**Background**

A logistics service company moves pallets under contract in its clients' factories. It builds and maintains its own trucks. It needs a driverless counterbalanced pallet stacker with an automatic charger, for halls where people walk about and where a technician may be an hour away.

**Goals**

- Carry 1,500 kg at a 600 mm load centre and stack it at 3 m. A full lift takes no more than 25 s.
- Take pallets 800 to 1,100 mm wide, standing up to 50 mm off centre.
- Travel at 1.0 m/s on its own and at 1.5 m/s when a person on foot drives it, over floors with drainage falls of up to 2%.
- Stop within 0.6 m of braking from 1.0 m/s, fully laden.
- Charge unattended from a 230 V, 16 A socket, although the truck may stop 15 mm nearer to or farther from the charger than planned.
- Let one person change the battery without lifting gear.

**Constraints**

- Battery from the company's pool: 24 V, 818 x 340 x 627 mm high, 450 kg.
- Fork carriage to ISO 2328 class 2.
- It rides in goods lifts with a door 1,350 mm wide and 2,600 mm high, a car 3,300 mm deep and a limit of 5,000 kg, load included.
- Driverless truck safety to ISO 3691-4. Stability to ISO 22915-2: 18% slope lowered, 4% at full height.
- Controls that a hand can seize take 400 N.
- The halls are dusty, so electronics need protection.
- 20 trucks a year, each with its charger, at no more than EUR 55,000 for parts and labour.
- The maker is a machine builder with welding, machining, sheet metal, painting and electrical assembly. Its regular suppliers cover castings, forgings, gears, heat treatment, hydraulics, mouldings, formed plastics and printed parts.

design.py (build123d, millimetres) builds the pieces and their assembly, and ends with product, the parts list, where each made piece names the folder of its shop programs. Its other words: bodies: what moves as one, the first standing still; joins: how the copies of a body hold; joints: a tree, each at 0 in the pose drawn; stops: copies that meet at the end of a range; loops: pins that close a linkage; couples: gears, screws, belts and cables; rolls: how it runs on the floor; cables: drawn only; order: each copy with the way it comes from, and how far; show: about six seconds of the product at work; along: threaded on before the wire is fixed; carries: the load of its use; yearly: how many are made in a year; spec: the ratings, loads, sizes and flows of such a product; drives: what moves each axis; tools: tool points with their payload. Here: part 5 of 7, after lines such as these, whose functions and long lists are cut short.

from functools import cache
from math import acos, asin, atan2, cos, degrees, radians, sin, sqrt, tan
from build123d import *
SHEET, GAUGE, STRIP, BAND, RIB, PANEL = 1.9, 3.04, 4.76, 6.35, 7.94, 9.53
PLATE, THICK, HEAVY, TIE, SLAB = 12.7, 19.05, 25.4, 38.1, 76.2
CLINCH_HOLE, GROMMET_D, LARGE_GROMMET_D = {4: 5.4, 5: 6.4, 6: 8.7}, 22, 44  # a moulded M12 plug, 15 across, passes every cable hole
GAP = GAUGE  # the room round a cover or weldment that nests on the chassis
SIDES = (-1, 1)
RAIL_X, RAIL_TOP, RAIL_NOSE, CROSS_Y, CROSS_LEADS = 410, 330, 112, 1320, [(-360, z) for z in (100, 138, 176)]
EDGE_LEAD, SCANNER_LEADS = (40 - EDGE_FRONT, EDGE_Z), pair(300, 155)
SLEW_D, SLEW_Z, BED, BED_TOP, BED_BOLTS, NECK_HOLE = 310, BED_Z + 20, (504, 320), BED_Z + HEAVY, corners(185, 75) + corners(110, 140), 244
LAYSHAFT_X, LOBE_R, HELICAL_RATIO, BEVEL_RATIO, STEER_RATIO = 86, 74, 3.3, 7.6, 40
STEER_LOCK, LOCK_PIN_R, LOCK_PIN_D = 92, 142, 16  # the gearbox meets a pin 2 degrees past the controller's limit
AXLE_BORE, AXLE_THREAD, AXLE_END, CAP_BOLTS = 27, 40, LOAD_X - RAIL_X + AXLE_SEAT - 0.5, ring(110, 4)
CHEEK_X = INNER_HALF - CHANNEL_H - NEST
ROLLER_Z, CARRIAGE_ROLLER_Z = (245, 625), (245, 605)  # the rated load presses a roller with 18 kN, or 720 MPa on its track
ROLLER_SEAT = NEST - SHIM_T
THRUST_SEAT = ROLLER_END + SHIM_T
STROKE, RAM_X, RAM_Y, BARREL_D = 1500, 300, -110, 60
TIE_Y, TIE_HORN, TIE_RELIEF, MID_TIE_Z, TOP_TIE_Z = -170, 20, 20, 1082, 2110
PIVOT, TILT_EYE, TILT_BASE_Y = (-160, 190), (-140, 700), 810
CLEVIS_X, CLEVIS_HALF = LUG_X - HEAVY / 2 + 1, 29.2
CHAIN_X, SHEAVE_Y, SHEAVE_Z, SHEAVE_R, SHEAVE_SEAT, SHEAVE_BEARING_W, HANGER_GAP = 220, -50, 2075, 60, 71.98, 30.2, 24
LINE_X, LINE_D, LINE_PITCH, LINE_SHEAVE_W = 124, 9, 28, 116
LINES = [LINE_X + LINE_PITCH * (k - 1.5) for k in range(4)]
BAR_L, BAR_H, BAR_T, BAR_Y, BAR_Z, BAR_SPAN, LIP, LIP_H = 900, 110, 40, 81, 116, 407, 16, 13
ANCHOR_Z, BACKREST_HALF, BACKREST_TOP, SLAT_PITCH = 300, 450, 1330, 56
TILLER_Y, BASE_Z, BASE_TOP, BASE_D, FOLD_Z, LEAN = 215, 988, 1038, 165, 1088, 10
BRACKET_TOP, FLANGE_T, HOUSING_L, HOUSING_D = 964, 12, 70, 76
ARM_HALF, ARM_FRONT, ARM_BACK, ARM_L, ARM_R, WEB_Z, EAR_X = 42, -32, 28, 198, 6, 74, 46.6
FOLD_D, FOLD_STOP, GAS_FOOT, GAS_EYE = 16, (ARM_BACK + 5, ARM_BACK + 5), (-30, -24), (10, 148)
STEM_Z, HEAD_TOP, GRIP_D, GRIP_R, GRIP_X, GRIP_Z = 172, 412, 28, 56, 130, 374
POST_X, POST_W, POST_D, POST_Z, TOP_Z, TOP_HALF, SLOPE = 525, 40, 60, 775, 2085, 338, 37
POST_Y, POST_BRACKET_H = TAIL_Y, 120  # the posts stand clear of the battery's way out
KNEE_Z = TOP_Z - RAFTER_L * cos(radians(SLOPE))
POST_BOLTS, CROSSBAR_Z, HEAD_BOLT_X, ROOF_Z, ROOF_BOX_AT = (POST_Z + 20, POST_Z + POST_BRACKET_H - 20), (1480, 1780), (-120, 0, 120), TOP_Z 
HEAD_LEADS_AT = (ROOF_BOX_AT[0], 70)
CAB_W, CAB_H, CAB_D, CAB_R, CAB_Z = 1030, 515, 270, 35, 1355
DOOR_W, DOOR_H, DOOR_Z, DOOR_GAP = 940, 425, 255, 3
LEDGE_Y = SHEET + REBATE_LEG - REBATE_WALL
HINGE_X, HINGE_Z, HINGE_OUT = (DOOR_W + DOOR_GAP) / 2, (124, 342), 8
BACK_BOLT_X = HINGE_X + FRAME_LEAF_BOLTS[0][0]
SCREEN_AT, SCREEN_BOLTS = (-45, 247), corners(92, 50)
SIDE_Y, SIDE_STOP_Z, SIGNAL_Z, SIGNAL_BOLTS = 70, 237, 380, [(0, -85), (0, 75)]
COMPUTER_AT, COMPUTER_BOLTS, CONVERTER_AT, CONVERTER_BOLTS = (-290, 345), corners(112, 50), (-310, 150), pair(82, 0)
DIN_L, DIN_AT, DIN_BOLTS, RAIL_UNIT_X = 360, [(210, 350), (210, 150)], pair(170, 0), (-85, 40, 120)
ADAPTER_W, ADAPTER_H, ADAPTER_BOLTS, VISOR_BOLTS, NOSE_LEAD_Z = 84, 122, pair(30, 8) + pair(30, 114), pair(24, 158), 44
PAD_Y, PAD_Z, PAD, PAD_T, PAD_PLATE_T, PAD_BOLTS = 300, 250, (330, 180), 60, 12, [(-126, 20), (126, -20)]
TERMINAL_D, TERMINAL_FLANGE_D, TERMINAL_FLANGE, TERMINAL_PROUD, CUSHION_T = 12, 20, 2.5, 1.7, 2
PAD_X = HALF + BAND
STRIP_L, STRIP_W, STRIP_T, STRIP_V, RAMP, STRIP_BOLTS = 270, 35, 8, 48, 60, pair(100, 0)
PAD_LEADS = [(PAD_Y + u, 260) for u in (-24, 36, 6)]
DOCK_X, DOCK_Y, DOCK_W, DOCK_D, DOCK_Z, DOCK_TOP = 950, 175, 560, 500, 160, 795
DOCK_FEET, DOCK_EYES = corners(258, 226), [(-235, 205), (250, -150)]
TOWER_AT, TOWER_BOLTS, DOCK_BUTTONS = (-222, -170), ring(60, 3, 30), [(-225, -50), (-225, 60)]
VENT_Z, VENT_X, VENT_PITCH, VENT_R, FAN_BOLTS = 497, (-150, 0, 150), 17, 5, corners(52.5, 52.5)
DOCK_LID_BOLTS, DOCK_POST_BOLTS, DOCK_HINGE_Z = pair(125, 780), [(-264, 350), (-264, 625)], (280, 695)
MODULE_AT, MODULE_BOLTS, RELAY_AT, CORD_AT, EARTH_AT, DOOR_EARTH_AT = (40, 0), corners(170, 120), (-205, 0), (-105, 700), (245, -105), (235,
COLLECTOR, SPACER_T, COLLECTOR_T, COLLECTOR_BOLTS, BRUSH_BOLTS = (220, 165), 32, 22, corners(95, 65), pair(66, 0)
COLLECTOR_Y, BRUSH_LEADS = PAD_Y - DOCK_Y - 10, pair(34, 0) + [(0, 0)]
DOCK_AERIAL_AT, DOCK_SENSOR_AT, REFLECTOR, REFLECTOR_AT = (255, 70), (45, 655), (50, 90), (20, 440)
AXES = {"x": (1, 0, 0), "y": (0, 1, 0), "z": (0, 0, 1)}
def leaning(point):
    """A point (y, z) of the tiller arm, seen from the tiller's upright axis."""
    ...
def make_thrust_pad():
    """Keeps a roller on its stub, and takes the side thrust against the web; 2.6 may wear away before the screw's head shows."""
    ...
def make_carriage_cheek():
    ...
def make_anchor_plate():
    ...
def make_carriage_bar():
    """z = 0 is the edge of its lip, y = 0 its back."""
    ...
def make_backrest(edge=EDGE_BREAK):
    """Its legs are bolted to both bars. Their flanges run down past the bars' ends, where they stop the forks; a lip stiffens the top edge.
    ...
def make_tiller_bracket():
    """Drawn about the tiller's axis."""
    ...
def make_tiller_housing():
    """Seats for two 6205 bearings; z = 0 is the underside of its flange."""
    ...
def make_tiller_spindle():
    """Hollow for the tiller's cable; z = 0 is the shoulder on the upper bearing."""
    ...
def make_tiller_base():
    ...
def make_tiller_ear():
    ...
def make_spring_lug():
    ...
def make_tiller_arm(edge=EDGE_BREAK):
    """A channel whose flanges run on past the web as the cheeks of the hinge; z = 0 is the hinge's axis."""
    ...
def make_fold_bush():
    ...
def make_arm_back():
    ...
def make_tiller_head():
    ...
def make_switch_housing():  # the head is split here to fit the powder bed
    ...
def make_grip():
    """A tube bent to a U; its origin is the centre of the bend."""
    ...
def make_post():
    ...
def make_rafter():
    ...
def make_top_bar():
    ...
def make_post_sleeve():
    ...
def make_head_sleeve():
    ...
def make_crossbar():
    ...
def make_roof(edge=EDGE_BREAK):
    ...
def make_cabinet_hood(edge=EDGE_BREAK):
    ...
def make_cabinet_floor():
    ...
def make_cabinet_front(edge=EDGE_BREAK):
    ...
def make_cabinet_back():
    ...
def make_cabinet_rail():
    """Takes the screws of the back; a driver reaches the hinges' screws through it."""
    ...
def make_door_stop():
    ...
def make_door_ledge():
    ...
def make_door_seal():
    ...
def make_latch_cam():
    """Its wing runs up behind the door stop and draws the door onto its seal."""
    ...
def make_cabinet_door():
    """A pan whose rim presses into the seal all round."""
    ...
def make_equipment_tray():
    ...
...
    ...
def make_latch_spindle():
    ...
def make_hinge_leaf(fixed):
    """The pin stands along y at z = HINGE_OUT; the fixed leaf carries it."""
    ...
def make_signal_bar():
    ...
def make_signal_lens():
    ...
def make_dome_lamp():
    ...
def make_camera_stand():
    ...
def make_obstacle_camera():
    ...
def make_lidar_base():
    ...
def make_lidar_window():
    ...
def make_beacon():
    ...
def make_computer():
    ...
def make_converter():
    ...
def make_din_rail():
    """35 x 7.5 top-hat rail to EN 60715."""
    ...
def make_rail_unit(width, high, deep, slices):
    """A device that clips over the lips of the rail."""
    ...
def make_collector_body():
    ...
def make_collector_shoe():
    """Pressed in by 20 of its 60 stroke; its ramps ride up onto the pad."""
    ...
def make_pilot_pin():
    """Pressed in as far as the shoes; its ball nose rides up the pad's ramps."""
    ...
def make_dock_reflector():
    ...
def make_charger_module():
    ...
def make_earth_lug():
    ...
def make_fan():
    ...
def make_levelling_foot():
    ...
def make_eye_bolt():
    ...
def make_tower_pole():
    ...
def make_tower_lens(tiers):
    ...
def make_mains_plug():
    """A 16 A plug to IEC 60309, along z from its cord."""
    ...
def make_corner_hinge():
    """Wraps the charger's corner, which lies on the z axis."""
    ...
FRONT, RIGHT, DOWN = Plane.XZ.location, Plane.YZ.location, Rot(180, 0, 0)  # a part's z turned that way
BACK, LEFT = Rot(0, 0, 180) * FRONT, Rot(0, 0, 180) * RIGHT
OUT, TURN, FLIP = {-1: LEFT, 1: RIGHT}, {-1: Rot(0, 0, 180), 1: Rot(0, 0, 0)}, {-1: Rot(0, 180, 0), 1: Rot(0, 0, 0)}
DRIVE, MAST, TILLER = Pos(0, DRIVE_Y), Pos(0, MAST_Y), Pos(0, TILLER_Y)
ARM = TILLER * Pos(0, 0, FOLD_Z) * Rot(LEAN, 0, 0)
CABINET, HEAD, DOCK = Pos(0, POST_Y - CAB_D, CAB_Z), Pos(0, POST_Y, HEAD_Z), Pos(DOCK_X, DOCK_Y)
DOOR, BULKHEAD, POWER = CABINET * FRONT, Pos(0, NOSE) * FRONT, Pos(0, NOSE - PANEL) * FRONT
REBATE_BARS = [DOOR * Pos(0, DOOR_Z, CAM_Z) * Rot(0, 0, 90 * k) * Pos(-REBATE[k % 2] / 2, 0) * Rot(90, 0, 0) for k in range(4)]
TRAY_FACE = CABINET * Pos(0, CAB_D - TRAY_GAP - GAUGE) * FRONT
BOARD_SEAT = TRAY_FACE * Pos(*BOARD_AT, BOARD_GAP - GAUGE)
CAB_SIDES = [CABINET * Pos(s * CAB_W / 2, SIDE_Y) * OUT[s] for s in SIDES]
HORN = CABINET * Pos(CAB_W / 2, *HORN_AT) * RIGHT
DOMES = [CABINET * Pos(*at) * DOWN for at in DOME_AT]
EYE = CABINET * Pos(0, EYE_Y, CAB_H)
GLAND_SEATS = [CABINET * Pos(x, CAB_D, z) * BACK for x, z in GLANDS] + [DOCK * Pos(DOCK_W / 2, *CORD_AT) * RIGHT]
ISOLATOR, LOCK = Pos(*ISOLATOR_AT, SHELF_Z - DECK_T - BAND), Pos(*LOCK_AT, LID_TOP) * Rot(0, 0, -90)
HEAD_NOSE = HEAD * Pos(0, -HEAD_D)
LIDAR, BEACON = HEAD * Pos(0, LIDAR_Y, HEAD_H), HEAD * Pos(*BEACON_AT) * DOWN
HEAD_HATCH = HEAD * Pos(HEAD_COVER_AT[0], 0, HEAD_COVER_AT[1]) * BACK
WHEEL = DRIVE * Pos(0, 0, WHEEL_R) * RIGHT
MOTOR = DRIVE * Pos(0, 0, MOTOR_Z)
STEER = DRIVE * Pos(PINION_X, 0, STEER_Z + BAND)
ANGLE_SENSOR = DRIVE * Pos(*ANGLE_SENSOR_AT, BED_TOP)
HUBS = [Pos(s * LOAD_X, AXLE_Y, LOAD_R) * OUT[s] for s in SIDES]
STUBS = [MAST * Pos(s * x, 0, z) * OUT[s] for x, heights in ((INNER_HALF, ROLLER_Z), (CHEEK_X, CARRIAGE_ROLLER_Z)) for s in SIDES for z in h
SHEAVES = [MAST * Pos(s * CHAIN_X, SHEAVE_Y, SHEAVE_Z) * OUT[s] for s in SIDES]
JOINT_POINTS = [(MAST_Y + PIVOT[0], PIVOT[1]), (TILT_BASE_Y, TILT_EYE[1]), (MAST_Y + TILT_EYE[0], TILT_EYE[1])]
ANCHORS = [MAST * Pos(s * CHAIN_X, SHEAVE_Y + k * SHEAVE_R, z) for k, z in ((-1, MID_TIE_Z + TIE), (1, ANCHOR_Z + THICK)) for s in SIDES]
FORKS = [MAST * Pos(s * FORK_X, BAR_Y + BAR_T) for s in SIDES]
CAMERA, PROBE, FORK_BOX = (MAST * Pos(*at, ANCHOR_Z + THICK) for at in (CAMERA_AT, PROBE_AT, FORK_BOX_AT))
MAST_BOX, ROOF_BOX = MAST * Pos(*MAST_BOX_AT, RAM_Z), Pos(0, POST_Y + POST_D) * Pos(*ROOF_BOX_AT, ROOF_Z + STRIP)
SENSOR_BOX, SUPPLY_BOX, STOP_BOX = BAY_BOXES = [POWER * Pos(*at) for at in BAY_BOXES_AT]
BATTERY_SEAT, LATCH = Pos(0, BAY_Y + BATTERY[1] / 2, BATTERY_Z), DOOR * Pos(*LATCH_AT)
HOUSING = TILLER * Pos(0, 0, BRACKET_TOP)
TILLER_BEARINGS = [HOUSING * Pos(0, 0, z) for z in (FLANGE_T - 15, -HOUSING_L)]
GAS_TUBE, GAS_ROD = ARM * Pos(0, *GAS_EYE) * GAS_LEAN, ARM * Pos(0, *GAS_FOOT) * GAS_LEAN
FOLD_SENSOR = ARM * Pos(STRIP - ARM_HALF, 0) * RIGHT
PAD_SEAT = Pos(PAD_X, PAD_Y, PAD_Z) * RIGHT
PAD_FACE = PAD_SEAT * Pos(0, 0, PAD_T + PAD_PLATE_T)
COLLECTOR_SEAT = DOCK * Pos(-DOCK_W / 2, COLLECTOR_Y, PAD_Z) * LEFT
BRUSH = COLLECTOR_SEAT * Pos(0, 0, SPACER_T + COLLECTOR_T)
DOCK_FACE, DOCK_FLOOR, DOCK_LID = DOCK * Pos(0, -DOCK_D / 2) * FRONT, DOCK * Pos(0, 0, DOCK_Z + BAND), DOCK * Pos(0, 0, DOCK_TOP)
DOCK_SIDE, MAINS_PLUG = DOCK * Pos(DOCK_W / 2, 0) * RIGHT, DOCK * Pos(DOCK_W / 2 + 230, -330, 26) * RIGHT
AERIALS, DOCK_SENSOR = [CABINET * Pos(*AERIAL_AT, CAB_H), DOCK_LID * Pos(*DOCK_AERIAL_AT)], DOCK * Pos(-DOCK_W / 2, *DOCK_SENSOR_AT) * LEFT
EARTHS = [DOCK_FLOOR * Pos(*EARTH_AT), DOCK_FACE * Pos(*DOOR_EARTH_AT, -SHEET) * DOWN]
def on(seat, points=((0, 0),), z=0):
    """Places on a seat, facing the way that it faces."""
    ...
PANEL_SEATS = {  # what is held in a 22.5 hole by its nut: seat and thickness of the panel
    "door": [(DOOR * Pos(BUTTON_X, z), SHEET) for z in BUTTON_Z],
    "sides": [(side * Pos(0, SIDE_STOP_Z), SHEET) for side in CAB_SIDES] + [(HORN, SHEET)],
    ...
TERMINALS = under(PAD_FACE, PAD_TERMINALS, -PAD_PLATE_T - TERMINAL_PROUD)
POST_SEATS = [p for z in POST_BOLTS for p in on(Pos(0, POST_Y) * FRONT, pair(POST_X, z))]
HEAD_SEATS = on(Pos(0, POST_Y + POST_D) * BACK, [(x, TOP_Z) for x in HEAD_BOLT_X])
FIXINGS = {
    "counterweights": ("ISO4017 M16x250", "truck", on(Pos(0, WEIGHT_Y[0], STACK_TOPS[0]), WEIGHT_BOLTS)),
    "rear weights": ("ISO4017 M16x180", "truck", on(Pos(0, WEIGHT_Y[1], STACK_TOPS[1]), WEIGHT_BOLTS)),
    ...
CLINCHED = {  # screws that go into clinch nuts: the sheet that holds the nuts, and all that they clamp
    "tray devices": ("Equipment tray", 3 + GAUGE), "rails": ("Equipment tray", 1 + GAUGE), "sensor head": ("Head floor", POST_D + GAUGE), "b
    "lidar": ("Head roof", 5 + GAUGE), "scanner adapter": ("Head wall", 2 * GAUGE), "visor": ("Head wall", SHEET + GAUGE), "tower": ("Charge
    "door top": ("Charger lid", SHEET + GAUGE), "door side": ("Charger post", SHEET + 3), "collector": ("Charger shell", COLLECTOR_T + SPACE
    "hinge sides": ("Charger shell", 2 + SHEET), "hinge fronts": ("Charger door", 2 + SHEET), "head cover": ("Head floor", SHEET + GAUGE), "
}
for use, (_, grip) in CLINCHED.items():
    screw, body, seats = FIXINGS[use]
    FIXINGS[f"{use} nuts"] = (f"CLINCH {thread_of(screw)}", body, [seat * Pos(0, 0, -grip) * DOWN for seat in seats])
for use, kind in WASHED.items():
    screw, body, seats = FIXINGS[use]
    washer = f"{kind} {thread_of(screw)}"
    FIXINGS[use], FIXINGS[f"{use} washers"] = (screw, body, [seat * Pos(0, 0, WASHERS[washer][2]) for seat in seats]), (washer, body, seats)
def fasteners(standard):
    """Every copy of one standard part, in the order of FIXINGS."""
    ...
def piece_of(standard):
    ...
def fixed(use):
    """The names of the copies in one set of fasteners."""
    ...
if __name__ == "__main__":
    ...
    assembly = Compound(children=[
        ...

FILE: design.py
        *[stub * Pos(0, 0, ROLLER_SEAT) * make_mast_roller() for stub in STUBS],  # Mast roller
        *[stub * Pos(0, 0, THRUST_SEAT) * make_thrust_pad() for stub in STUBS],  # Thrust pad
        *[anchor * make_chain_anchor() for anchor in ANCHORS],  # Chain anchor
        *[MAST * Pos(s * (CHEEK_X - HEAVY / 2), 0) * make_carriage_cheek() for s in SIDES],  # Carriage cheek
        MAST * Pos(0, 0, ANCHOR_Z) * make_anchor_plate(),  # Anchor plate-1
        MAST * Pos(0, BAR_Y, BAR_Z + BAR_SPAN) * make_carriage_bar(),  # Carriage bar-1
        MAST * Pos(0, BAR_Y, BAR_Z) * Rot(0, 180, 0) * make_carriage_bar(),  # Carriage bar-2
        MAST * Pos(0, BAR_Y) * make_backrest(),  # Backrest-1
        *[place * make_fork() for place in FORKS],  # Fork
        *[place * make_tip_sensor() for place in FORKS],  # Tip sensor
        *[place * Pos(0, -LIP / 2, BAR_Z + BAR_SPAN + 37) * make_fork_latch() for place in FORKS],  # Fork latch
        CAMERA * make_pallet_camera(),  # Pallet camera-1
        PROBE * make_load_sensor(),  # Load sensor-1
        *[place * make_junction_box() for place in (FORK_BOX, MAST_BOX, ROOF_BOX, *BAY_BOXES)],  # Junction box
        TILLER * make_tiller_bracket(),  # Tiller bracket-1
        HOUSING * make_tiller_housing(),  # Tiller housing-1
        *[place * make_ring(33.6, 25, 15) for place in TILLER_BEARINGS],  # Tiller bearing inner
        *[place * make_ring(52, 33.7, 15) for place in TILLER_BEARINGS],  # Tiller bearing outer
        HOUSING * Pos(0, 0, FLANGE_T) * make_tiller_spindle(),  # Tiller spindle-1
        HOUSING * Pos(0, 0, -HOUSING_L) * DOWN * make_thin_nut(20, 30, 12),  # Spindle nut-1
        HOUSING * Pos(0, 0, -HOUSING_L) * make_tiller_sensor(),  # Tiller sensor-1
        TILLER * Pos(0, 0, BASE_Z) * make_tiller_base(),  # Tiller base-1
        *[TILLER * Pos(s * (EAR_X + HEAVY / 2), 0) * make_tiller_ear() for s in SIDES],  # Tiller ear
        TILLER * Pos(0, *leaning(GAS_FOOT)) * make_spring_lug(),  # Spring lug-1
        ARM * make_tiller_arm(),  # Tiller arm-1
        *[ARM * Pos(s * ARM_HALF, 0) * OUT[s] * make_fold_bush() for s in SIDES],  # Fold bush
        FOLD_SENSOR * make_fold_sensor(),  # Fold sensor-1
        ARM * make_arm_back(),  # Arm back-1
        ARM * make_tiller_head(),  # Tiller head-1
        ARM * make_switch_housing(),  # Switch housing-1
        *[ARM * Pos(s * GRIP_X, 0, GRIP_Z - GRIP_R) * TURN[s] * make_grip() for s in SIDES],  # Grip
        ARM * make_throttle(),  # Throttle-1
        ARM * make_belly_switch(),  # Belly switch-1
        GAS_TUBE * make_gas_tube(),  # Gas spring tube-1
        GAS_ROD * make_gas_rod(),  # Gas spring rod-1
        *[Pos(s * POST_X, POST_Y + POST_D / 2, POST_Z) * TURN[s] * make_post() for s in SIDES],  # Post
        *[Pos(s * POST_X, POST_Y + POST_D / 2, KNEE_Z) * TURN[s] * Rot(0, -SLOPE, 0) * make_rafter() for s in SIDES],  # Rafter
        Pos(TOP_HALF, POST_Y + POST_D / 2, TOP_Z) * Rot(0, -90, 0) * make_top_bar(),  # Top bar-1
        *[seat * DOWN * make_post_sleeve() for seat in POST_SEATS],  # Post sleeve
        *[seat * DOWN * make_head_sleeve() for seat in HEAD_SEATS],  # Head sleeve
        *[Pos(0, POST_Y, z) * make_crossbar() for z in CROSSBAR_Z],  # Crossbar
        Pos(0, POST_Y + POST_D, ROOF_Z) * make_roof(),  # Roof-1
        CABINET * make_cabinet_hood(),  # Cabinet hood-1
        CABINET * make_cabinet_floor(),  # Cabinet floor-1
        CABINET * make_cabinet_front(),  # Cabinet front-1
        *[CABINET * Pos(s * BACK_BOLT_X, CAB_D - SHEET - RIB / 2) * TURN[s] * make_cabinet_rail() for s in SIDES],  # Cabinet rail
        CABINET * Pos(0, CAB_D) * make_cabinet_back(),  # Cabinet back-1
        *[place * make_door_stop() for place in REBATE_BARS[::2]],  # Door stop
        *[place * make_door_ledge() for place in REBATE_BARS[1::2]],  # Door ledge
        DOOR * Pos(0, DOOR_Z, -LEDGE_Y) * make_door_seal(),  # Door seal-1
        CABINET * make_cabinet_door(),  # Cabinet door-1
        *[DOOR * Pos(HINGE_X, z) * make_hinge_leaf(True) for z in HINGE_Z],  # Frame leaf
        *[DOOR * Pos(HINGE_X, z) * make_hinge_leaf(False) for z in HINGE_Z],  # Door leaf
        LATCH * make_latch_handle(),  # Latch handle-1
        LATCH * make_latch_spindle(),  # Latch spindle-1
        LATCH * Pos(0, 0, CAM_Z - GAUGE) * make_latch_cam(),  # Latch cam-1
        DOOR * Pos(*SCREEN_AT) * make_screen_case(),  # Touchscreen-1
        DOOR * Pos(*SCREEN_AT) * make_screen_glass(),  # Screen glass-1
        PANEL_SEATS["door"][0][0] * make_key_switch(),  # Key switch-1
        *[seat * make_push_button() for seat, _ in PANEL_SEATS["door"][1:2] + PANEL_SEATS["charger"]],  # Push button
        PANEL_SEATS["door"][2][0] * make_stop_button(),  # Stop button-1
        *[side * Pos(0, SIDE_STOP_Z) * make_stop_housing() for side in CAB_SIDES],  # Side stop
        *[side * Pos(0, SIDE_STOP_Z) * make_stop_cap() for side in CAB_SIDES],  # Side stop cap
        HORN * make_horn(),  # Horn-1
        *[place * make_aerial() for place in AERIALS],  # Aerial
        *[seat * Pos(0, 0, -t) * DOWN * make_thin_nut(22, 27, 6) for seats in PANEL_SEATS.values() for seat, t in seats],  # Panel nut
        *[side * Pos(0, SIGNAL_Z) * make_signal_bar() for side in CAB_SIDES],  # Signal bar
        *[side * Pos(0, SIGNAL_Z + 33) * make_signal_lens() for side in CAB_SIDES],  # Red lamp
        *[side * Pos(0, SIGNAL_Z - 1) * make_signal_lens() for side in CAB_SIDES],  # Amber lamp
        *[side * Pos(0, SIGNAL_Z - 35) * make_signal_lens() for side in CAB_SIDES],  # Green lamp
        *[dome * make_dome_lamp() for dome in DOMES],  # Dome lamp
        EYE * make_camera_stand(),  # Camera stand-1
        EYE * make_obstacle_camera(),  # Obstacle camera-1
        *[seat * make_gland() for seat in GLAND_SEATS],  # Gland
        *[seat * Pos(0, 0, -SHEET) * DOWN * make_thin_nut(20, 26, 6) for seat in GLAND_SEATS],  # Gland nut
        *[seat * make_grommet(GROMMET_D, RIB) for seat in on(Pos(0, GAP) * FRONT, SCANNER_LEADS)],  # Plinth grommet
        *[Pos(x, CROSS_Y + PLATE, z) * BACK * make_grommet(GROMMET_D, PLATE) for x, z in CROSS_LEADS],  # Cross grommet
        *[MAST * Pos(x, SHEAVE_Y - SHEAVE_R, MID_TIE_Z + TIE) * make_grommet(GROMMET_D, TIE) for x in LINES],  # Tie grommet
        *[seat * make_grommet(GROMMET_D, BAND) for seat in on(Pos(PAD_X, 0) * RIGHT, PAD_LEADS)],  # Skirt grommet
        *[seat * make_grommet(GROMMET_D, SHEET) for seat in on(COLLECTOR_SEAT, BRUSH_LEADS)],  # Charger grommet
        HEAD * Pos(HEAD_LEADS_AT[0], 0, HEAD_LEADS_AT[1]) * BACK * make_grommet(LARGE_GROMMET_D, GAUGE),  # Head grommet-1
        HEAD_NOSE * Pos(0, 0, NOSE_LEAD_Z) * FRONT * make_grommet(GROMMET_D, GAUGE),  # Nose grommet-1
        TRAY_FACE * make_equipment_tray(),  # Equipment tray-1
        TRAY_FACE * Pos(*COMPUTER_AT) * make_computer(),  # Computer-1
        TRAY_FACE * Pos(*CONVERTER_AT) * make_converter(),  # Converter-1

        BOARD_SEAT * make_stop_board(),  # Stop board-1
        *[place * make_din_rail() for place in on(TRAY_FACE, DIN_AT)],  # DIN rail
        TRAY_FACE * Pos(*DIN_AT[0]) * Pos(RAIL_UNIT_X[0], 0) * make_rail_unit(135, 96, 100, 6),  # Safety controller-1
        TRAY_FACE * Pos(*DIN_AT[0]) * Pos(RAIL_UNIT_X[1], 0) * make_rail_unit(54, 110, 90, 1),  # Network switch-1
        TRAY_FACE * Pos(*DIN_AT[0]) * Pos(RAIL_UNIT_X[2], 0) * make_rail_unit(46, 110, 84, 1),  # Wireless client-1
        TRAY_FACE * Pos(*DIN_AT[1]) * make_rail_unit(288, 60, 48, 18),  # Terminal strip-1
        HEAD * make_head_floor(),  # Head floor-1
        HEAD * make_head_wall(),  # Head wall-1
        HEAD * make_head_roof(),  # Head roof-1
        HEAD_HATCH * make_head_cover(),  # Head cover-1
        HEAD_NOSE * make_scanner_adapter(),  # Scanner adapter-1
        HEAD_NOSE * make_visor(),  # Visor-1
        LIDAR * make_lidar_base(),  # Lidar base-1
        LIDAR * make_lidar_window(),  # Lidar window-1
        BEACON * make_beacon(),  # Beacon-1
        PAD_SEAT * make_pad_frame(),  # Pad frame-1
        PAD_SEAT * Pos(0, 0, PAD_T) * make_pad_plate(),  # Pad plate-1
        *[PAD_FACE * Pos(0, s * STRIP_V) * make_contact_strip() for s in SIDES],  # Contact strip
        PAD_FACE * make_pilot_strip(),  # Pilot strip-1
        *[seat * make_terminal_bush() for seat in TERMINALS],  # Terminal bush
        *[seat * DOWN * make_ring(TERMINAL_FLANGE_D, TERMINAL_D, CUSHION_T) for seat in TERMINALS],  # Terminal cushion
        DOCK * Pos(0, 0, DOCK_Z) * make_charger_base(),  # Charger base-1
        DOCK * make_charger_shell(),  # Charger shell-1
        DOCK_LID * make_charger_lid(),  # Charger lid-1
        DOCK * Pos(SHEET - DOCK_W / 2, SHEET - DOCK_D / 2) * make_charger_post(),  # Charger post-1
        DOCK * Pos(0, -DOCK_D / 2) * make_charger_door(),  # Charger door-1
        *[DOCK * Pos(DOCK_W / 2, -DOCK_D / 2, z) * make_corner_hinge() for z in DOCK_HINGE_Z],  # Charger hinge
        *[place * make_levelling_foot() for place in on(DOCK, DOCK_FEET)],  # Levelling foot
        *[place * make_eye_bolt() for place in on(DOCK_LID, DOCK_EYES)],  # Eye bolt
        DOCK_FLOOR * Pos(*MODULE_AT) * make_charger_module(),  # Charger module-1
        *[seat * make_earth_lug() for seat in EARTHS],  # Earth lug
        *[seat * Pos(0, 0, 1) * make_ring(11, 6.4, 0.7) for seat in EARTHS],  # Toothed washer
        DOCK_FACE * Pos(0, VENT_Z, -SHEET) * DOWN * make_fan(),  # Fan-1
        DOCK_LID * Pos(*TOWER_AT) * make_tower_pole(),  # Tower pole-1
        DOCK_LID * Pos(*TOWER_AT, 350) * make_tower_lens(1),  # Tower green lamp-1
        DOCK_LID * Pos(*TOWER_AT, 398) * make_tower_lens(2),  # Tower lamp-1
        COLLECTOR_SEAT * make_collector_spacer(),  # Collector spacer-1
        COLLECTOR_SEAT * Pos(0, 0, SPACER_T) * make_collector_plate(),  # Collector plate-1
        BRUSH * make_collector_body(),  # Collector-1
        *[BRUSH * Pos(0, s * STRIP_V) * make_collector_shoe() for s in SIDES],  # Collector shoe
        BRUSH * make_pilot_pin(),  # Pilot pin-1
        DOCK_SENSOR * make_dock_sensor(),  # Dock sensor-1
        DOCK * Pos(-DOCK_W / 2, *REFLECTOR_AT) * LEFT * make_dock_reflector(),  # Dock reflector-1
        MAINS_PLUG * make_mains_plug(),  # Mains plug-1
        *fasteners("ISO4762 M4x12"),  # Cap screw M4x12
        *fasteners("ISO4762 M4x70"),  # Cap screw M4x70
        *fasteners("ISO4762 M5x70"),  # Cap screw M5x70
        *fasteners("ISO4762 M6x16"),  # Cap screw M6x16
        *fasteners("ISO4762 M6x45"),  # Cap screw M6x45
        *fasteners("ISO4762 M6x60"),  # Cap screw M6x60
        *fasteners("ISO4762 M6x65"),  # Cap screw M6x65
        *fasteners("ISO4762 M6x70"),  # Cap screw M6x70
        *fasteners("ISO4762 M6x80"),  # Cap screw M6x80
        *fasteners("ISO4762 M8x20"),  # Cap screw M8x20
        *fasteners("ISO4762 M8x25"),  # Cap screw M8x25
        *fasteners("ISO4762 M8x35"),  # Cap screw M8x35
        *fasteners("ISO4762 M8x80"),  # Cap screw M8x80
        *fasteners("ISO4762 M10x20"),  # Cap screw M10x20
        *fasteners("ISO4762 M10x25"),  # Cap screw M10x25
        *fasteners("ISO4762 M10x70"),  # Cap screw M10x70
        *fasteners("ISO4762 M12x45"),  # Cap screw M12x45
        *fasteners("ISO4762 M12x60"),  # Cap screw M12x60
        *fasteners("ISO7380 M3x6"),  # Button screw M3x6
        *fasteners("ISO7380 M4x8"),  # Button screw M4x8
        *fasteners("ISO7380 M4x10"),  # Button screw M4x10
        *fasteners("ISO7380 M4x12"),  # Button screw M4x12
        *fasteners("ISO7380 M5x8"),  # Button screw M5x8
        *fasteners("ISO7380 M5x10"),  # Button screw M5x10
        *fasteners("ISO7380 M5x12"),  # Button screw M5x12
        *fasteners("ISO7380 M5x16"),  # Button screw M5x16
        *fasteners("ISO7380 M5x20"),  # Button screw M5x20
        *fasteners("ISO7380 M5x35"),  # Button screw M5x35
        *fasteners("ISO7380 M5x50"),  # Button screw M5x50
        *fasteners("ISO7380 M6x10"),  # Button screw M6x10
        *fasteners("ISO7380 M6x12"),  # Button screw M6x12
        *fasteners("ISO7380 M6x16"),  # Button screw M6x16
        *fasteners("ISO7380 M6x25"),  # Button screw M6x25
        *fasteners("ISO7380 M6x30"),  # Button screw M6x30
        *fasteners("ISO7380 M8x20"),  # Button screw M8x20
        *fasteners("ISO4017 M10x25"),  # Bolt M10x25
        *fasteners("ISO4017 M10x75"),  # Bolt M10x75
        *fasteners("ISO4017 M12x30"),  # Bolt M12x30
        *fasteners("ISO4017 M12x40"),  # Bolt M12x40
        *fasteners("ISO4017 M16x180"),  # Bolt M16x180
        *fasteners("ISO4017 M16x250"),  # Bolt M16x250
        *fasteners("ISO4032 M6"),  # Nut M6
        *fasteners("ISO4032 M10"),  # Nut M10
        *fasteners("ISO4032 M12"),  # Nut M12
        *fasteners("ISO4032 M16"),  # Nut M16
        *fasteners("ISO7040 M5"),  # Lock nut M5
        *fasteners("ISO7089 M10"),  # Washer M10
        *fasteners("ISO7089 M16"),  # Washer M16
        *fasteners("ISO7093 M5"),  # Large washer M5
        *fasteners("ISO7093 M6"),  # Large washer M6
        *fasteners("ISO2338 6x16"),  # Dowel 6x16
        *fasteners("ISO2338 8x20"),  # Dowel 8x20
        *fasteners("ISO2338 8x85"),  # Dowel 8x85
        *fasteners("ISO2338 10x22"),  # Dowel 10x22
        *fasteners("ISO2338 10x140"),  # Dowel 10x140
        *fasteners("ISO8734 16x55"),  # Dowel 16x55
        *fasteners("ISO2338 16x140"),  # Dowel 16x140
        *fasteners("STUD M6x12"),  # Clinch stud M6x12
        *fasteners("CLINCH M4"),  # Clinch nut M4
        *fasteners("CLINCH M5"),  # Clinch nut M5
        *fasteners("CLINCH M6"),  # Clinch nut M6
        *fasteners("STANDOFF M3x12"),  # Standoff M3x12
        *fasteners("STANDOFF M5x14"),  # Standoff M5x14
    ])


# ---------------------------------------------------------------- product

BLUE, BLACK, ZINC = "#b1c9ec paint", "#1b1c1f paint", "zinc steel"
S235, S355, DC01, CRMO = "mild steel S235", "structural steel S355", "steel DC01", "alloy steel 42CrMo4"
GREY, DARK, RED, YELLOW, GREEN, WHITE = (f"{c} plastic" for c in ("#9a9da2", "#222326", "#c8302c", "#e0a428", "#2f9e44", "#e6e4dc"))

MADE = [
    (S355, BLUE, "Bay floor, Front bulkhead, Rear bulkhead, Side plate, Side sill, Drive plate, Gusset, Rail, Rear floor, Cross plate, Tilt lug, Tilt stay, Cover hoop, Isolator bracket"),
    (S235, BLUE, "Skirt, Cover strip, Deck bracket, Post bracket, Scanner shelf, Battery door, Cabinet rail, Door stop, Door ledge, Head floor, Head wall, Head roof"),
    (S355, "steel", "Stub axle, Roller stub, Tiller spindle"),
    (DC01, BLUE, "Battery lid, Ballast cover, Pump cover, Cabinet hood, Cabinet floor, Cabinet front, Cabinet back, Cabinet door, Head cover"),
    ("ABS", BLUE, "Drive cover, Top deck"),
    (S235, BLACK, "Counterweight, Nose weight, Wheel guard, Bumper deck, Bumper band, Plinth, Scanner bracket, Steering bracket, Loop post, Loop arm, Drive rim, Wheel hub, Backrest, Tiller bracket, Tiller ear, Spring lug, Grip"),
    (S235, BLACK, "Post, Rafter, Top bar, Post sleeve, Head sleeve, Crossbar, Roof, Scanner adapter, Charger base, Charger lid, Charger post"),
    (S355, "#3a3b40 paint", "Tiller arm"),
    (DC01, "#55565a paint", "Visor"),
    (DC01, BLACK, "Charger shell, Charger door"),
    (S355, BLACK, "Outer channel, Inner channel, Mast cheek, Foot tie, Middle tie, Top tie, Inner brace, Mast head, Sheave hanger, Carriage cheek, Anchor plate, Carriage bar, Carriage stop, Tiller base"),
    (CRMO, "blackened steel", "Ring gear, Steering pinion, Pivot pin, Short sheave pin, Long sheave pin, Chain sheave"),
    (S235, "blackened steel", "Axle spacer, Sheave spacer"),
    (S355, "blackened steel", "Tiller housing, Steering bed, Axle cap, Brake shaft"),
    ("phosphor bronze", "bronze", "Pivot bush, Fold bush, Thrust pad"),
    ("acetal (POM)", DARK, "Line sheave, Battery slide, Pad frame, Collector spacer"),
    ("PA6-GF30", GREEN, "Pad plate, Collector plate"),
    ("PA12", "#333438 plastic", "Tiller head, Switch housing, Arm back, Loop clamp"),
    ("copper", "copper", "Contact strip, Pilot strip, Terminal bush"),
    ("galvanised steel DX51D", ZINC, "Equipment tray, Latch cam, Lock cam, Plinth shim"),
    ("aluminium 6061-T6", "aluminium", "Power plate"),
    ("FR4", "#1f6b3a plastic", "Stop board"),
]
pieces = {name: {"folder": name.lower().replace(" ", "_"), "material": material, "finish": finish} for material, finish, names in MADE for name in names.split(", ")}
pieces |= {piece_of(standard): {"bought": standard, "material": "steel", "finish": ZINC} for standard, _, _ in FIXINGS.values()}
pieces["Tiller spindle"]["threads"] = threads((20, "z", (-HOUSING_L - FLANGE_T - 2.5, -HOUSING_L - FLANGE_T - 15.5), [(0, 0)]), male=True)
pieces["Stub axle"]["threads"] = threads((AXLE_THREAD, "z", (AXLE_END + 3, AXLE_END + 11), [(0, 0)]), male=True)


def buy(what, *parts):
    """A bought unit, drawn by its outside and given its main material. Each part is a name, a finish, its mass in grams, and then its threads."""
    for name, finish, grams, *taps in parts:
        material = "rubber" if "rubber" in finish else "glass" if "glass" in name else "PC" if "plastic" in finish else "aluminium" if "aluminium" in finish else "steel"
        pieces[name] = {"bought": what, "finish": finish, "material": material, "grams": grams} | ({"threads": sum(taps, [])} if taps else {})


STEM = threads(PANEL_THREAD, male=True)
buy("traction battery 24 V 525 Ah, 12 lead-acid cells with insulated links and poles, in a steel tray", ("Battery", "#3c4046 paint", 450000, threads(BATTERY_TAPS)))
buy("through-hardened dowel pin 16 m6 x 55 to ISO 8734 type A, 550 to 650 HV", ("Dowel 16x55", "steel", 86))
buy("pourable epoxy chocking resin, 130 MPa in compression", ("Resin chock", "#d9731a plastic", 900))
buy("four-point slewing bearing 180 x 310 x 30, sealed", ("Slewing outer ring", "steel", 6000), ("Slewing inner ring", "steel", 4300))
buy("helical-bevel wheel gearbox 25:1, 650 N m, oil-filled, tapered roller hub", ("Gearbox case", "#4a4e55 paint", 24000, threads(GEARBOX_TAPS)), ("Gearbox input", "steel", 800),
    ("Gearbox layshaft", "steel", 3400), ("Gearbox output", "steel", 4600, threads(HUB_TAPS)))
buy("AC traction motor 24 V 3 kW, 9.9 N m rated, 27 N m peak, 2900 rpm", ("Traction stator", "aluminium", 22000, threads(MOTOR_TAPS)), ("Traction rotor", "steel", 10000))
buy("spring-applied brake 24 V 30 W 20 N m", ("Brake body", ZINC, 3200, threads(BRAKE_TAPS, LOOP_POST_TAPS)), ("Brake disc", "blackened steel", 300))
buy("spring-applied three-disc load wheel brake 24 V 30 W 120 N m, hub for 22 hexagon", ("Wheel brake", ZINC, 5400), ("Wheel brake discs", "blackened steel", 900))
buy("self-locking slotted nut M40 x 1.5", ("Axle nut", ZINC, 85, threads((AXLE_THREAD, "z", (0, 9), [(0, 0)]))))
buy("hollow-shaft safety encoder 64 pulses 24 V, two separate outputs", ("Wheel encoder", DARK, 200))
buy("slewing ring encoder 24 V, absolute multi-turn, two channels, with measuring pinion module 3", ("Angle sensor", "aluminium", 220), ("Sensor pinion", DARK, 85))
buy("planetary gearbox 40:1 with servo motor 24 V 400 W, 1.27 N m rated, 3 N m peak, and multi-turn absolute encoder", ("Steering reducer", "aluminium", 2100, threads(REDUCER_TAPS)),
    ("Steering output", "steel", 1200, threads(STEER_SHAFT_TAPS)), ("Steering stator", BLACK, 2200), ("Steering rotor", "steel", 700), ("Steering encoder", DARK, 150))
buy("large washer 6.4 x 24 x 2", ("Pinion washer", ZINC, 7))
buy("polyurethane tread 92 Shore A, 250 x 100, cast on its rim by a wheel maker", ("Drive tyre", "#a8462a rubber", 2200))
buy("polyurethane tread 95 Shore A, 200 x 100, cast on its hub by a wheel maker", ("Load tyre", "#a8462a rubber", 1400))
buy("ball bearing 6209-2RS/C3 45 x 85 x 19", ("Wheel bearing inner", "steel", 140), ("Wheel bearing outer", "steel", 280))
buy("double-row ball bearing 3306-2RS/C3 30 x 72 x 30.2", ("Sheave bearing inner", "steel", 180), ("Sheave bearing outer", "steel", 350))
buy("mast guide roller bearing 45 x 89.6 x 31, sealed", ("Mast roller", "steel", 920))
buy("laminated shim 8.4 x 56 x 2, peels in steps of 0.1", ("Roller shim", "steel", 38))
buy("grease nipple DIN 71412 A M6", ("Grease nipple", ZINC, 3, threads((6, "z", (0, -5.5), [(0, 0)]), male=True)))
pieces |= {"Tiller bearing inner": {"bought": "BEARING 6205"}, "Tiller bearing outer": {"bought": "BEARING 6205"}}
buy("hydraulic power pack 24 V 3.2 kW, 11 L/min at 16 MPa, with 18 MPa relief, check, lowering, tilt and counterbalance valves, 18 W coils", ("Valve manifold", "aluminium", 7000), ("Pump motor", BLACK, 19000),
    ("Gear pump", "aluminium", 1600), ("Oil tank", WHITE, 7500))
buy("single-acting hydraulic lift cylinder, 40 rod, 1500 stroke, 20 MPa, with seals and burst valve", ("Lift barrel", BLACK, 14000, threads(BARREL_TAPS)), ("Lift rod", "chrome", 18000, threads(RAM_TAPS)))
buy("double-acting hydraulic tilt cylinder 50/30 x 105, 20 MPa, clevis ends", ("Tilt barrel", BLACK, 5500, threads(*CLEVIS_TAPS)), ("Tilt rod", "chrome", 3000, threads(*CLEVIS_TAPS)))
buy("lowering flow regulator G3/8, 17 L/min, with gauge port M14 x 1.5", ("Flow valve", ZINC, 800, threads(VALVE_TAPS)))
buy("pressure transmitter 25 MPa, M14 x 1.5, 24 V", ("Pressure sensor", "steel", 70, threads((14, "z", (0, -10), [(0, 0)]), male=True)))
buy("gyro-compensated inclinometer 0.1 deg, CANopen, 24 V", ("Tilt sensor", "aluminium", 170))
buy("draw-wire encoder 3 m, CANopen, 24 V", ("Height encoder", "aluminium", 1000))  # 925 of wire is out with the mast down, 2,425 at full stroke
buy("swivel end M6 for a draw wire", ("Wire anchor", ZINC, 10, threads((6, "z", (0, -10), [(0, 0)]), male=True)))
buy("leaf chain anchor bolt BL534, M16", ("Chain anchor", "blackened steel", 330, threads((16, "z", (25, -85), [(0, 0)]), male=True)))
buy("forged sensor fork 100 x 35 x 1070, ISO 2328 class 2A, 1000 kg at 600, with photoelectric tip sensor 24 V", ("Fork", BLACK, 41000, threads(HOOK_TAPS)), ("Tip sensor", DARK, 15))
buy("indexing plunger M20 x 1.5, 16 pin", ("Fork latch", ZINC, 130, threads((20, "z", (0, -18), [(0, 0)]), male=True)))
buy("3D pallet camera 24 V 5 W", ("Pallet camera", DARK, 500))
buy("laser distance sensor 24 V 2 W", ("Load sensor", DARK, 110))
buy("fused junction box 24 V, eight keyed M12 sockets, 4 A a contact", ("Junction box", DARK, 250))
buy("motor controller 24 V 350 A, CANopen, with key input, precharge, brake and valve outputs", ("Motor controller", DARK, 2600))
buy("servo driver 24 V 50 A, CANopen, with key input and precharge", ("Steering driver", DARK, 700))
buy("contactor 24 V coil 12 W, 250 A", ("Contactor", "#c9c2a6 plastic", 650))
buy("contactor 24 V coil 12 W, 400 A continuous, breaks 1500 A, with blow-outs and mirror contact", ("Main contactor", "#c9c2a6 plastic", 1100))
buy("fuse holder with ANL fuse 350 A", ("Main fuse", DARK, 180))
buy("fuse holder with ANL fuse 200 A", ("Pump fuse", DARK, 180))
buy("fuse holder with ANL fuse 125 A", ("Charge fuse", DARK, 180))
buy("fuse holder with ANL fuse 60 A", ("Steering fuse", DARK, 180))
buy("fuse holder with strip fuse 25 A", ("Auxiliary fuse", DARK, 180))
buy("relay 24 V coil 2 W with diode, 50 A DC contact, on a base with screw terminals for 6 mm2", ("Key relay", DARK, 110))
buy("keyed battery plug pair 350 A, with two auxiliary contacts that break first", ("Battery plug", RED, 450))  # only the battery's half is screwed down; both halves are drawn as one
buy("emergency battery disconnect switch 400 A", ("Isolator", DARK, 750, threads(ISOLATOR_TAPS), threads((8, "z", (ISOLATOR_STEM + 14, ISOLATOR_STEM), [(0, 0)]), male=True)))
buy("mushroom knob 52, M8", ("Isolator knob", RED, 40, threads(KNOB_TAPS)))
buy("legend plate 64 x 40, hole 22.5", ("Isolator plate", BLACK, 30))
buy("battery gauge 24 V", ("Battery gauge", GREY, 50, STEM))
buy("quarter-turn key lock M22 with detents", ("Lid lock", "chrome", 70, STEM), ("Lock cylinder", "chrome", 30, threads(LOCK_TAPS)))
buy("pressure-sensitive safety edge 62 x 40 on its rail, two channels", ("Safety edge", "black rubber", 3800, threads(*EDGE_TAPS)))
buy("safety laser scanner 275 deg 24 V 4 W, two outputs", ("Safety scanner", DARK, 600, threads(SCANNER_TAPS)), ("Scanner collar", YELLOW, 20))
buy("self-locking thin nut M20 x 1.5", ("Spindle nut", ZINC, 35, threads((20, "z", (0, 12), [(0, 0)]))))
buy("hollow-shaft absolute angle sensor 24 V", ("Tiller sensor", DARK, 120))
buy("hollow-shaft Hall angle sensor 5 V, 16 bore, two channels", ("Fold sensor", DARK, 35, threads(FOLD_SENSOR_TAPS)))
buy("gas spring 15/6, 60 stroke, 400 N", ("Gas spring tube", BLACK, 90), ("Gas spring rod", "chrome", 35))
buy("butterfly throttle with Hall sensor and lift keys, 5 V", ("Throttle", YELLOW, 130, threads(THROTTLE_TAPS)))
buy("belly switch 24 V", ("Belly switch", "#96302e plastic", 120, threads(BELLY_TAPS)))
buy("lift-off door hinge 58 x 88, 180 deg", ("Frame leaf", BLACK, 110, threads(FRAME_LEAF_TAPS)), ("Door leaf", BLACK, 120, threads(DOOR_LEAF_TAPS)))
buy("self-adhesive closed-cell EPDM foam seal 15 x 6, butt-glued at the corners", ("Door seal", "black rubber", 35))
buy("sealed quarter-turn cabinet latch with detents, 32 grip", ("Latch handle", WHITE, 140, threads(LATCH_TAPS)), ("Latch spindle", ZINC, 40, threads(CAM_TAPS)))
buy("touchscreen panel 7 inch 24 V 8 W", ("Touchscreen", "#3b4048 plastic", 560, threads(SCREEN_TAPS)), ("Screen glass", "#f2f5fa plastic", 55))
buy("key switch 22 mm, 24 V 3 A, off, manual and automatic", ("Key switch", "chrome", 60, STEM))
buy("push button 22 mm 24 V", ("Push button", "chrome", 40, STEM))
buy("emergency stop button 22 mm, two break contacts", ("Stop button", RED, 70, STEM))
buy("shrouded emergency stop button 22 mm, two break contacts", ("Side stop", YELLOW, 90, STEM), ("Side stop cap", RED, 25))
buy("warning sounder 24 V 2 W", ("Horn", "#3b3d40 plastic", 90, STEM))
buy("panel nut M22 x 1", ("Panel nut", ZINC, 8, threads((22, "z", (0, 6), [(0, 0)]))))
buy("wall signal bar, three LED tiers, 24 V 3 W", ("Signal bar", WHITE, 160, threads(SIGNAL_TAPS)), ("Red lamp", "#8c3434 plastic", 20), ("Amber lamp", "#f5d548 plastic", 20), ("Green lamp", "#6fe07a plastic", 20))
buy("LED floor warning lamp 24 V 5 W", ("Dome lamp", GREY, 160, threads(DOME_TAPS)))
buy("3D obstacle camera on its stand, 24 V 5 W", ("Camera stand", DARK, 70, threads(EYE_TAPS)), ("Obstacle camera", "aluminium", 320))
buy("cable gland M20 x 1.5", ("Gland", GREY, 12, threads(GLAND_THREAD, male=True)))
buy("gland nut M20 x 1.5", ("Gland nut", GREY, 3, threads((20, "z", (0, 6), [(0, 0)]))))
for where, hole, wall, grams in (("Plinth", GROMMET_D, 8, 2), ("Skirt", GROMMET_D, 6.4, 2), ("Charger", GROMMET_D, 2, 1), ("Cross", GROMMET_D, 13, 3), ("Tie", GROMMET_D, 38, 7),
                                 ("Head", LARGE_GROMMET_D, 3.2, 3), ("Nose", GROMMET_D, 3.2, 1)):
    buy(f"snap-in cable grommet for a {hole} hole in a {wall} wall", (f"{where} grommet", DARK, grams))
buy("self-adhesive EPDM edge trim 13 x 2, cut to length", ("Duct liner", "black rubber", 12))
buy("self-adhesive EPDM edge trim 13 x 2, 150 long", ("Notch liner", "black rubber", 4))
buy("fanless industrial computer 24 V 60 W, with CAN port", ("Computer", "aluminium", 2400))
buy("stabilising DC/DC converter 24 V to 24 V 300 W, common minus, fused", ("Converter", "aluminium", 800))
buy("DIN rail 35 x 7.5", ("DIN rail", ZINC, 125))
buy("modular safety controller 24 V 10 W, with speed monitor, CANopen and Ethernet, rail clip", ("Safety controller", YELLOW, 900))
buy("Ethernet switch, 8 ports, 24 V 5 W, rail clip", ("Network switch", GREY, 400))
buy("wireless client 24 V 6 W, rail clip", ("Wireless client", DARK, 350))
buy("dual-band rod aerial 2.4 and 5 GHz, M22 foot", ("Aerial", DARK, 35, STEM))
buy("photoelectric sensor 24 V, 0.5 m, M22 foot", ("Dock sensor", WHITE, 60, STEM))
buy("self-adhesive reflector 50 x 90", ("Dock reflector", WHITE, 11))
buy("EPDM washer 12 x 20 x 2, 60 Shore A", ("Terminal cushion", "black rubber", 0.5))
buy("fused terminal strip, 18 blocks of four ways, rail clip", ("Terminal strip", GREY, 500))
buy("navigation lidar 360 deg 30 m, 24 V 10 W", ("Lidar base", DARK, 350), ("Lidar window", RED, 100))
buy("LED flashing beacon 24 V 3 W", ("Beacon", GREY, 110))
buy("sprung charging collector, two poles and pilot pin, 100 A, 60 stroke", ("Collector", GREEN, 800, threads(BRUSH_TAPS)), ("Collector shoe", "#b9bcc0 paint", 600),
    ("Pilot pin", "copper", 45))
buy("battery charger module 230 V in, 24 V 100 A out, fused, with switch, pilot input and radio", ("Charger module", "aluminium", 16000))
buy("crimp ring lug M6, 2.5 mm2", ("Earth lug", ZINC, 2))
buy("toothed lock washer DIN 6798 A 6.4", ("Toothed washer", ZINC, 0.4))
buy("fan 120 x 25, 24 V 4 W", ("Fan", GREY, 160, threads(FAN_TAPS)))
buy("levelling foot M12 x 180", ("Levelling foot", "chrome", 480, threads((12, "z", (DOCK_Z + 35, 30), [(0, 0)]), male=True)))
buy("eye bolt DIN 580 M10", ("Eye bolt", ZINC, 90, threads((10, "z", (0, -17), [(0, 0)]), male=True)))
buy("signal tower on a pole, three LED tiers, 24 V 3 W", ("Tower pole", WHITE, 420), ("Tower green lamp", "#58e86a plastic", 45), ("Tower lamp", "#dcd2cc plastic", 90))
buy("mains plug 230 V 16 A, IEC 60309", ("Mains plug", "#2a5db0 plastic", 140))
buy("corner hinge 72", ("Charger hinge", "chrome", 70))
for material, names in (("HDPE", "Oil tank"), ("copper", "Collector shoe, Pilot pin, Earth lug"), ("PA6", "Plinth grommet, Skirt grommet, Charger grommet, Cross grommet, Tie grommet, Head grommet, Nose grommet, Gland, Gland nut"),
                        ("PA6-GF30", "Collector, Sensor pinion"), ("resin", "Resin chock"), ("foam", "Door seal")):
    for name in names.split(", "):
        pieces[name]["material"] = material


def named(text):
    """Copies from a list like "Rail-1, Gusset x2, Skirt": x2 stands for -1 and -2, no number for -1."""
    copies = []
    for item in text.split(", "):
        piece, _, count = item.rpartition(" x")
        copies += [f"{piece}-{k + 1}" for k in range(int(count))] if count.isdigit() else [item if item[-1].isdigit() else f"{item}-1"]
    return copies


def some(piece, *numbers):
    return [f"{piece}-{k}" for k in numbers]


bodies = {
    "truck": named("Bay floor"),
    "drive unit": named("Slewing inner ring, Gearbox case, Ring gear, Traction stator, Brake body, Wheel encoder, Loop post, Loop clamp x2"),
    "drive wheel": named("Gearbox output, Drive rim, Drive tyre"),
    "layshaft": named("Gearbox layshaft"),
    "traction rotor": named("Traction rotor, Gearbox input, Brake disc"),
    "steering pinion": named("Steering output, Steering pinion, Pinion washer"),
    "steering rotor": named("Steering rotor"),
    "sensor pinion": named("Sensor pinion"),
    "left wheel": named("Wheel hub-1, Load tyre-1, Wheel bearing outer-1, Wheel bearing outer-2, Axle cap-1, Brake shaft-1, Wheel brake discs-1"),
    "right wheel": named("Wheel hub-2, Load tyre-2, Wheel bearing outer-3, Wheel bearing outer-4, Axle cap-2, Brake shaft-2, Wheel brake discs-2"),
    "mast": named("Outer channel x2, Mast cheek x2, Foot tie, Middle tie, Top tie, Lift barrel x2, Flow valve, Pressure sensor, Tilt sensor, Height encoder, Junction box-2, Chain anchor x2, Tie grommet x4")
    + some("Pivot bush", 1, 2, 5, 6),
    "inner mast": named("Inner channel x2, Inner brace x2, Mast head, Sheave hanger x5, Lift rod x2, Roller stub x4, Roller shim x4, Mast roller x4, Thrust pad x4, Sheave bearing inner x2, Sheave spacer x4, "
                        "Short sheave pin, Long sheave pin, Carriage stop x2, Wire anchor"),
    "carriage": named("Carriage cheek x2, Anchor plate, Carriage bar x2, Backrest, Fork x2, Tip sensor x2, Fork latch x2, Pallet camera, Load sensor, Junction box, Chain anchor-3, Chain anchor-4")
    + [c for piece in ("Roller stub", "Roller shim", "Mast roller", "Thrust pad") for c in some(piece, 5, 6, 7, 8)],
    "left sheave": named("Chain sheave-1, Sheave bearing outer-1"),
    "right sheave": named("Chain sheave-2, Sheave bearing outer-2"),
    "line sheave": named("Line sheave"),
    "left tilt barrel": named("Tilt barrel-1, Pivot pin-3, Grease nipple-3"),
    "right tilt barrel": named("Tilt barrel-2, Pivot pin-4, Grease nipple-4"),
    "left tilt rod": named("Tilt rod-1, Pivot pin-5, Grease nipple-5"),
    "right tilt rod": named("Tilt rod-2, Pivot pin-6, Grease nipple-6"),
    "tiller": named("Tiller spindle, Tiller base, Tiller ear x2, Spring lug, Tiller bearing inner x2, Spindle nut"),
    "tiller arm": named("Tiller arm, Fold bush x2, Fold sensor, Arm back, Tiller head, Switch housing, Grip x2, Throttle, Belly switch"),
    "gas rod": named("Gas spring rod"),
    "gas tube": named("Gas spring tube"),
    "door": named("Cabinet door, Door leaf x2, Latch handle, Touchscreen, Screen glass, Key switch, Push button-1, Stop button, Panel nut x3"),
    "latch": named("Latch spindle, Latch cam"),
    "lid lock": named("Lock cylinder, Lock cam"),
    "charger": named("Charger base, Charger shell, Charger lid, Charger post, Charger door, Charger hinge x2, Levelling foot x4, Eye bolt x2, Charger module, Earth lug x2, Toothed washer x2, Contactor-2, Fan, Tower pole, "
                     "Tower green lamp, Tower lamp, Collector spacer, Collector plate, Collector, Collector shoe x2, Push button-2, Push button-3, Panel nut-9, Panel nut-10, Gland-9, Gland nut-9, Charger grommet x3, Mains plug, "
                     "Pilot pin, Aerial-2, Dock sensor, Dock reflector, Panel nut-12, Panel nut-13"),
}
for use, (_, body, _) in FIXINGS.items():
    bodies[body] += fixed(use)


def joined(how, these, those):
    """Each of these to each of those."""
    these, those = (named(v) if isinstance(v, str) else v for v in (these, those))
    return [[a, b, how] for a in these for b in those]


def paired(how, these, those):
    """The first of these to the first of those, and so on."""
    these, those = (named(v) if isinstance(v, str) else v for v in (these, those))
    return [[a, b, how] for a, b in zip(these, those, strict=True)]


joins = [  # welds are MIG fillets on plate and tube, TIG seams on sheet
    *joined("weld", "Front bulkhead, Rear bulkhead, Side plate, Side sill", "Bay floor"),
    *joined("weld", "Side plate, Side sill", "Front bulkhead, Rear bulkhead"),
    *joined("weld", "Drive plate, Gusset x2, Deck bracket x2, Isolator bracket", "Front bulkhead"),
    *joined("weld", "Gusset x2, Skirt, Cover hoop-1", "Drive plate"),
    *joined("weld", "Cover hoop x2", "Cover strip x2"),
    *joined("weld", "Skirt", "Side plate, Side sill"),
    *joined("weld", "Cover strip x2", "Front bulkhead"),
    *joined("weld", "Rail x2, Rear floor, Tilt lug x2, Tilt stay x2, Post bracket x2", "Rear bulkhead"),
    *paired("weld", "Tilt stay x2, Tilt stay x2", "Rail x2, Tilt lug x2"),
    *joined("weld", "Rail x2", "Rear floor, Cross plate"),
    *paired("weld", "Stub axle x2", "Rail x2"),
    *joined("weld", "Scanner shelf", "Cross plate"),
    *paired("weld", "Brake shaft x2", "Axle cap x2"),
    *joined("weld", "Bumper band, Plinth", "Bumper deck"),
    *paired("weld", "Mast cheek x2", "Outer channel x2"),
    *joined("weld", "Foot tie", "Mast cheek x2"),
    *joined("weld", "Middle tie, Top tie", "Outer channel x2"),
    *joined("weld", "Inner brace x2, Mast head", "Inner channel x2"),
    *joined("weld", "Sheave hanger x5", "Mast head"),
    *paired("weld", "Roller stub x8", [c for c in named("Inner channel x2, Carriage cheek x2") for _ in ROLLER_Z]),
    *joined("weld", "Anchor plate, Carriage bar x2", "Carriage cheek x2"),
    *joined("weld", "Tiller spindle, Tiller ear x2, Spring lug", "Tiller base"),
    *paired("weld", "Rafter x2", "Post x2"),
    *joined("weld", "Rafter x2, Roof", "Top bar"),
    *joined("weld", "Crossbar x2", "Post x2"),
    *paired("weld", "Post sleeve x4", "Post x2, Post x2"),
    *joined("weld", "Head sleeve x3", "Top bar"),
    *joined("weld", "Cabinet floor, Cabinet front, Cabinet rail x2", "Cabinet hood"),
    *joined("weld", "Cabinet floor, Door stop x2, Door ledge x2", "Cabinet front"),
    *joined("weld", "Door stop x2", "Door ledge x2"),
    *joined("weld", "Cabinet rail x2", "Cabinet floor"),
    *joined("weld", "Head floor, Head roof", "Head wall"),
    *joined("weld", "Charger base, Charger lid, Charger post", "Charger shell"),
    *paired("glue", "Drive tyre, Load tyre x2", "Drive rim, Wheel hub x2"),  # the treads are cast and cured on a bonding coat
    *paired("glue", "Duct liner x4", "Front bulkhead, Front bulkhead, Rear bulkhead, Rear bulkhead"),
    *joined("glue", "Notch liner", "Front bulkhead"),
    *joined("glue", "Resin chock", "Drive plate"),
    *joined("glue", "Door seal", "Door stop x2, Door ledge x2"),
    *joined("glue", "Dock reflector", "Charger shell"),
    *paired("press", "Wheel bearing outer x4", some("Wheel hub", 1, 1, 2, 2)),
    *paired("press", "Sheave bearing outer x2", "Chain sheave x2"),
    *joined("press", "Tiller bearing outer x2", "Tiller housing"),
    *joined("press", "Gearbox input", "Traction rotor"),
    *joined("press", "Brake disc", "Traction rotor"),  # the disc floats on a splined hub that is keyed to the shaft
    *paired("press", "Pivot bush x6", "Mast cheek x2, Tilt lug x2, Mast cheek x2"),
    *joined("press", "Fold bush x2", "Tiller arm"),
    *joined("press", fixed("tiller stops"), "Tiller housing"),
    *joined("press", fixed("steering dowels") + fixed("steering stops"), "Steering bed"),
    *joined("press", fixed("tiller striker"), "Tiller base"),
    *joined("press", fixed("fold pin") + fixed("fold stop"), "Tiller ear x2"),
    *joined("press", fixed("gas spring foot"), "Spring lug"),
    *joined("press", fixed("gas spring eye"), "Tiller arm"),
    *joined("press", fixed("tray standoffs"), "Cabinet back"),
    *joined("press", fixed("board standoffs"), "Equipment tray"),
    *[join for use, (sheet, _) in CLINCHED.items() for join in joined("press", fixed(f"{use} nuts"), sheet)],
    *joined("press", fixed("earth stud"), "Charger door"),
    *[join for grommets, wall in (("Plinth grommet x2", "Plinth"), ("Skirt grommet x3", "Skirt"), ("Charger grommet x3", "Charger shell"), ("Cross grommet x3", "Cross plate"),
                                  ("Tie grommet x4", "Middle tie"), ("Head grommet", "Head floor"), ("Nose grommet", "Head wall")) for join in joined("snap", grommets, wall)],
    *joined("glue", "Switch housing", "Tiller head"),
    *joined("glue", "Screen glass", "Touchscreen"),
    *[join for lamp in ("Red lamp", "Amber lamp", "Green lamp") for join in paired("glue", f"{lamp} x2", "Signal bar x2")],  # the lenses come fixed in their bought housing
    *joined("clamp", "Safety controller, Network switch, Wireless client", "DIN rail-1"),
    *joined("clamp", "Terminal strip", "DIN rail-2"),
]


def at(place, x=0, y=0, z=0):
    """A point of a placed part, in the truck's frame."""
    return tuple(round(v, 3) for v in (place * Pos(x, y, z)).position)


def way(place, x=0, y=0, z=1):
    return tuple(round(a - b, 5) for a, b in zip((place * Pos(x, y, z)).position, place.position))


X, Y, Z = AXES.values()
NX, NY, NZ = (-1, 0, 0), (0, -1, 0), (0, 0, -1)
SIDE_NAMES, RUN = ("left", "right"), 900
TRAVEL_STROKE = 150  # the forks travel 300 up, so that the scanner between the load wheels looks out under the pallet


def joint(name, kind, parent, child, point, axis, **more):
    return {"name": name, "type": kind, "on": parent, "moves": child, "at": point, "axis": axis} | more

joints = [
    joint("steering", "hinge", "truck", "drive unit", at(DRIVE, z=SLEW_Z + 15), Z, range=[-STEER_LOCK, STEER_LOCK]),
    joint("traction", "hinge", "drive unit", "drive wheel", at(WHEEL, z=45), X),
    joint("layshaft", "hinge", "drive unit", "layshaft", at(DRIVE, LAYSHAFT_X, 0, 240), Z),
    joint("traction rotor", "hinge", "drive unit", "traction rotor", at(MOTOR), Z),
    joint("steering pinion", "hinge", "truck", "steering pinion", at(STEER), Z),
    joint("steering rotor", "hinge", "truck", "steering rotor", at(STEER, z=100), Z),
    joint("sensor pinion", "hinge", "truck", "sensor pinion", at(ANGLE_SENSOR, z=25), Z),
    *[joint(f"{side} wheel", "hinge", "truck", f"{side} wheel", at(hub), X) for side, hub in zip(SIDE_NAMES, HUBS)],
    joint("tilt", "hinge", "truck", "mast", (0, *JOINT_POINTS[0]), X, range=[-3, 8], after={"lift": 100}),
    joint("lift", "slide", "mast", "inner mast", at(MAST, z=ROLLER_Z[1]), Z, range=[0, STROKE]),
    joint("carriage", "slide", "inner mast", "carriage", at(MAST, z=ROLLER_Z[1]), Z, range=[0, STROKE]),
    *[joint(f"{side} sheave", "hinge", "inner mast", f"{side} sheave", at(place), X) for side, place in zip(SIDE_NAMES, SHEAVES)],
    joint("line sheave", "hinge", "inner mast", "line sheave", at(MAST, LINE_X, SHEAVE_Y, SHEAVE_Z), X),
    *[joint(f"{side} tilt barrel", "hinge", "truck", f"{side} tilt barrel", (s * CLEVIS_X, *JOINT_POINTS[1]), X) for side, s in zip(SIDE_NAMES, SIDES)],
    *[joint(f"{side} tilt rod", "slide", f"{side} tilt barrel", f"{side} tilt rod", (s * CLEVIS_X, TILT_BASE_Y + 400, TILT_EYE[1]), Y, range=[-75, 30]) for side, s in zip(SIDE_NAMES, SIDES)],
    joint("tiller swivel", "hinge", "truck", "tiller", at(HOUSING), Z, range=[-90, 90], holds_by="hand"),
    joint("tiller fold", "hinge", "tiller", "tiller arm", at(ARM), X, range=[0, 90], holds_by="hand"),  # a hand holds it down, and the gas spring brings it back up
    joint("gas rod", "hinge", "tiller", "gas rod", at(GAS_ROD), X),
    joint("gas tube", "slide", "gas rod", "gas tube", at(GAS_ROD, z=85), way(GAS_ROD), range=[-60, 3]),
    joint("door", "hinge", "truck", "door", at(DOOR, HINGE_X, DOOR_Z, HINGE_OUT), Z, range=[0, 180], after={"tiller fold": 90, "latch": 90}, holds_by="hand"),
    joint("latch", "hinge", "door", "latch", at(LATCH), NY, range=[0, 90], holds_by=["Latch handle-1", "Latch spindle-1"]),
    joint("lid lock", "hinge", "truck", "lid lock", at(LOCK), Z, range=[0, 90], holds_by=["Lid lock-1", "Lock cylinder-1"]),
    joint("leave charger", "slide", "truck", "charger", at(PAD_FACE), NY, range=[0, RUN], loose=True),
]
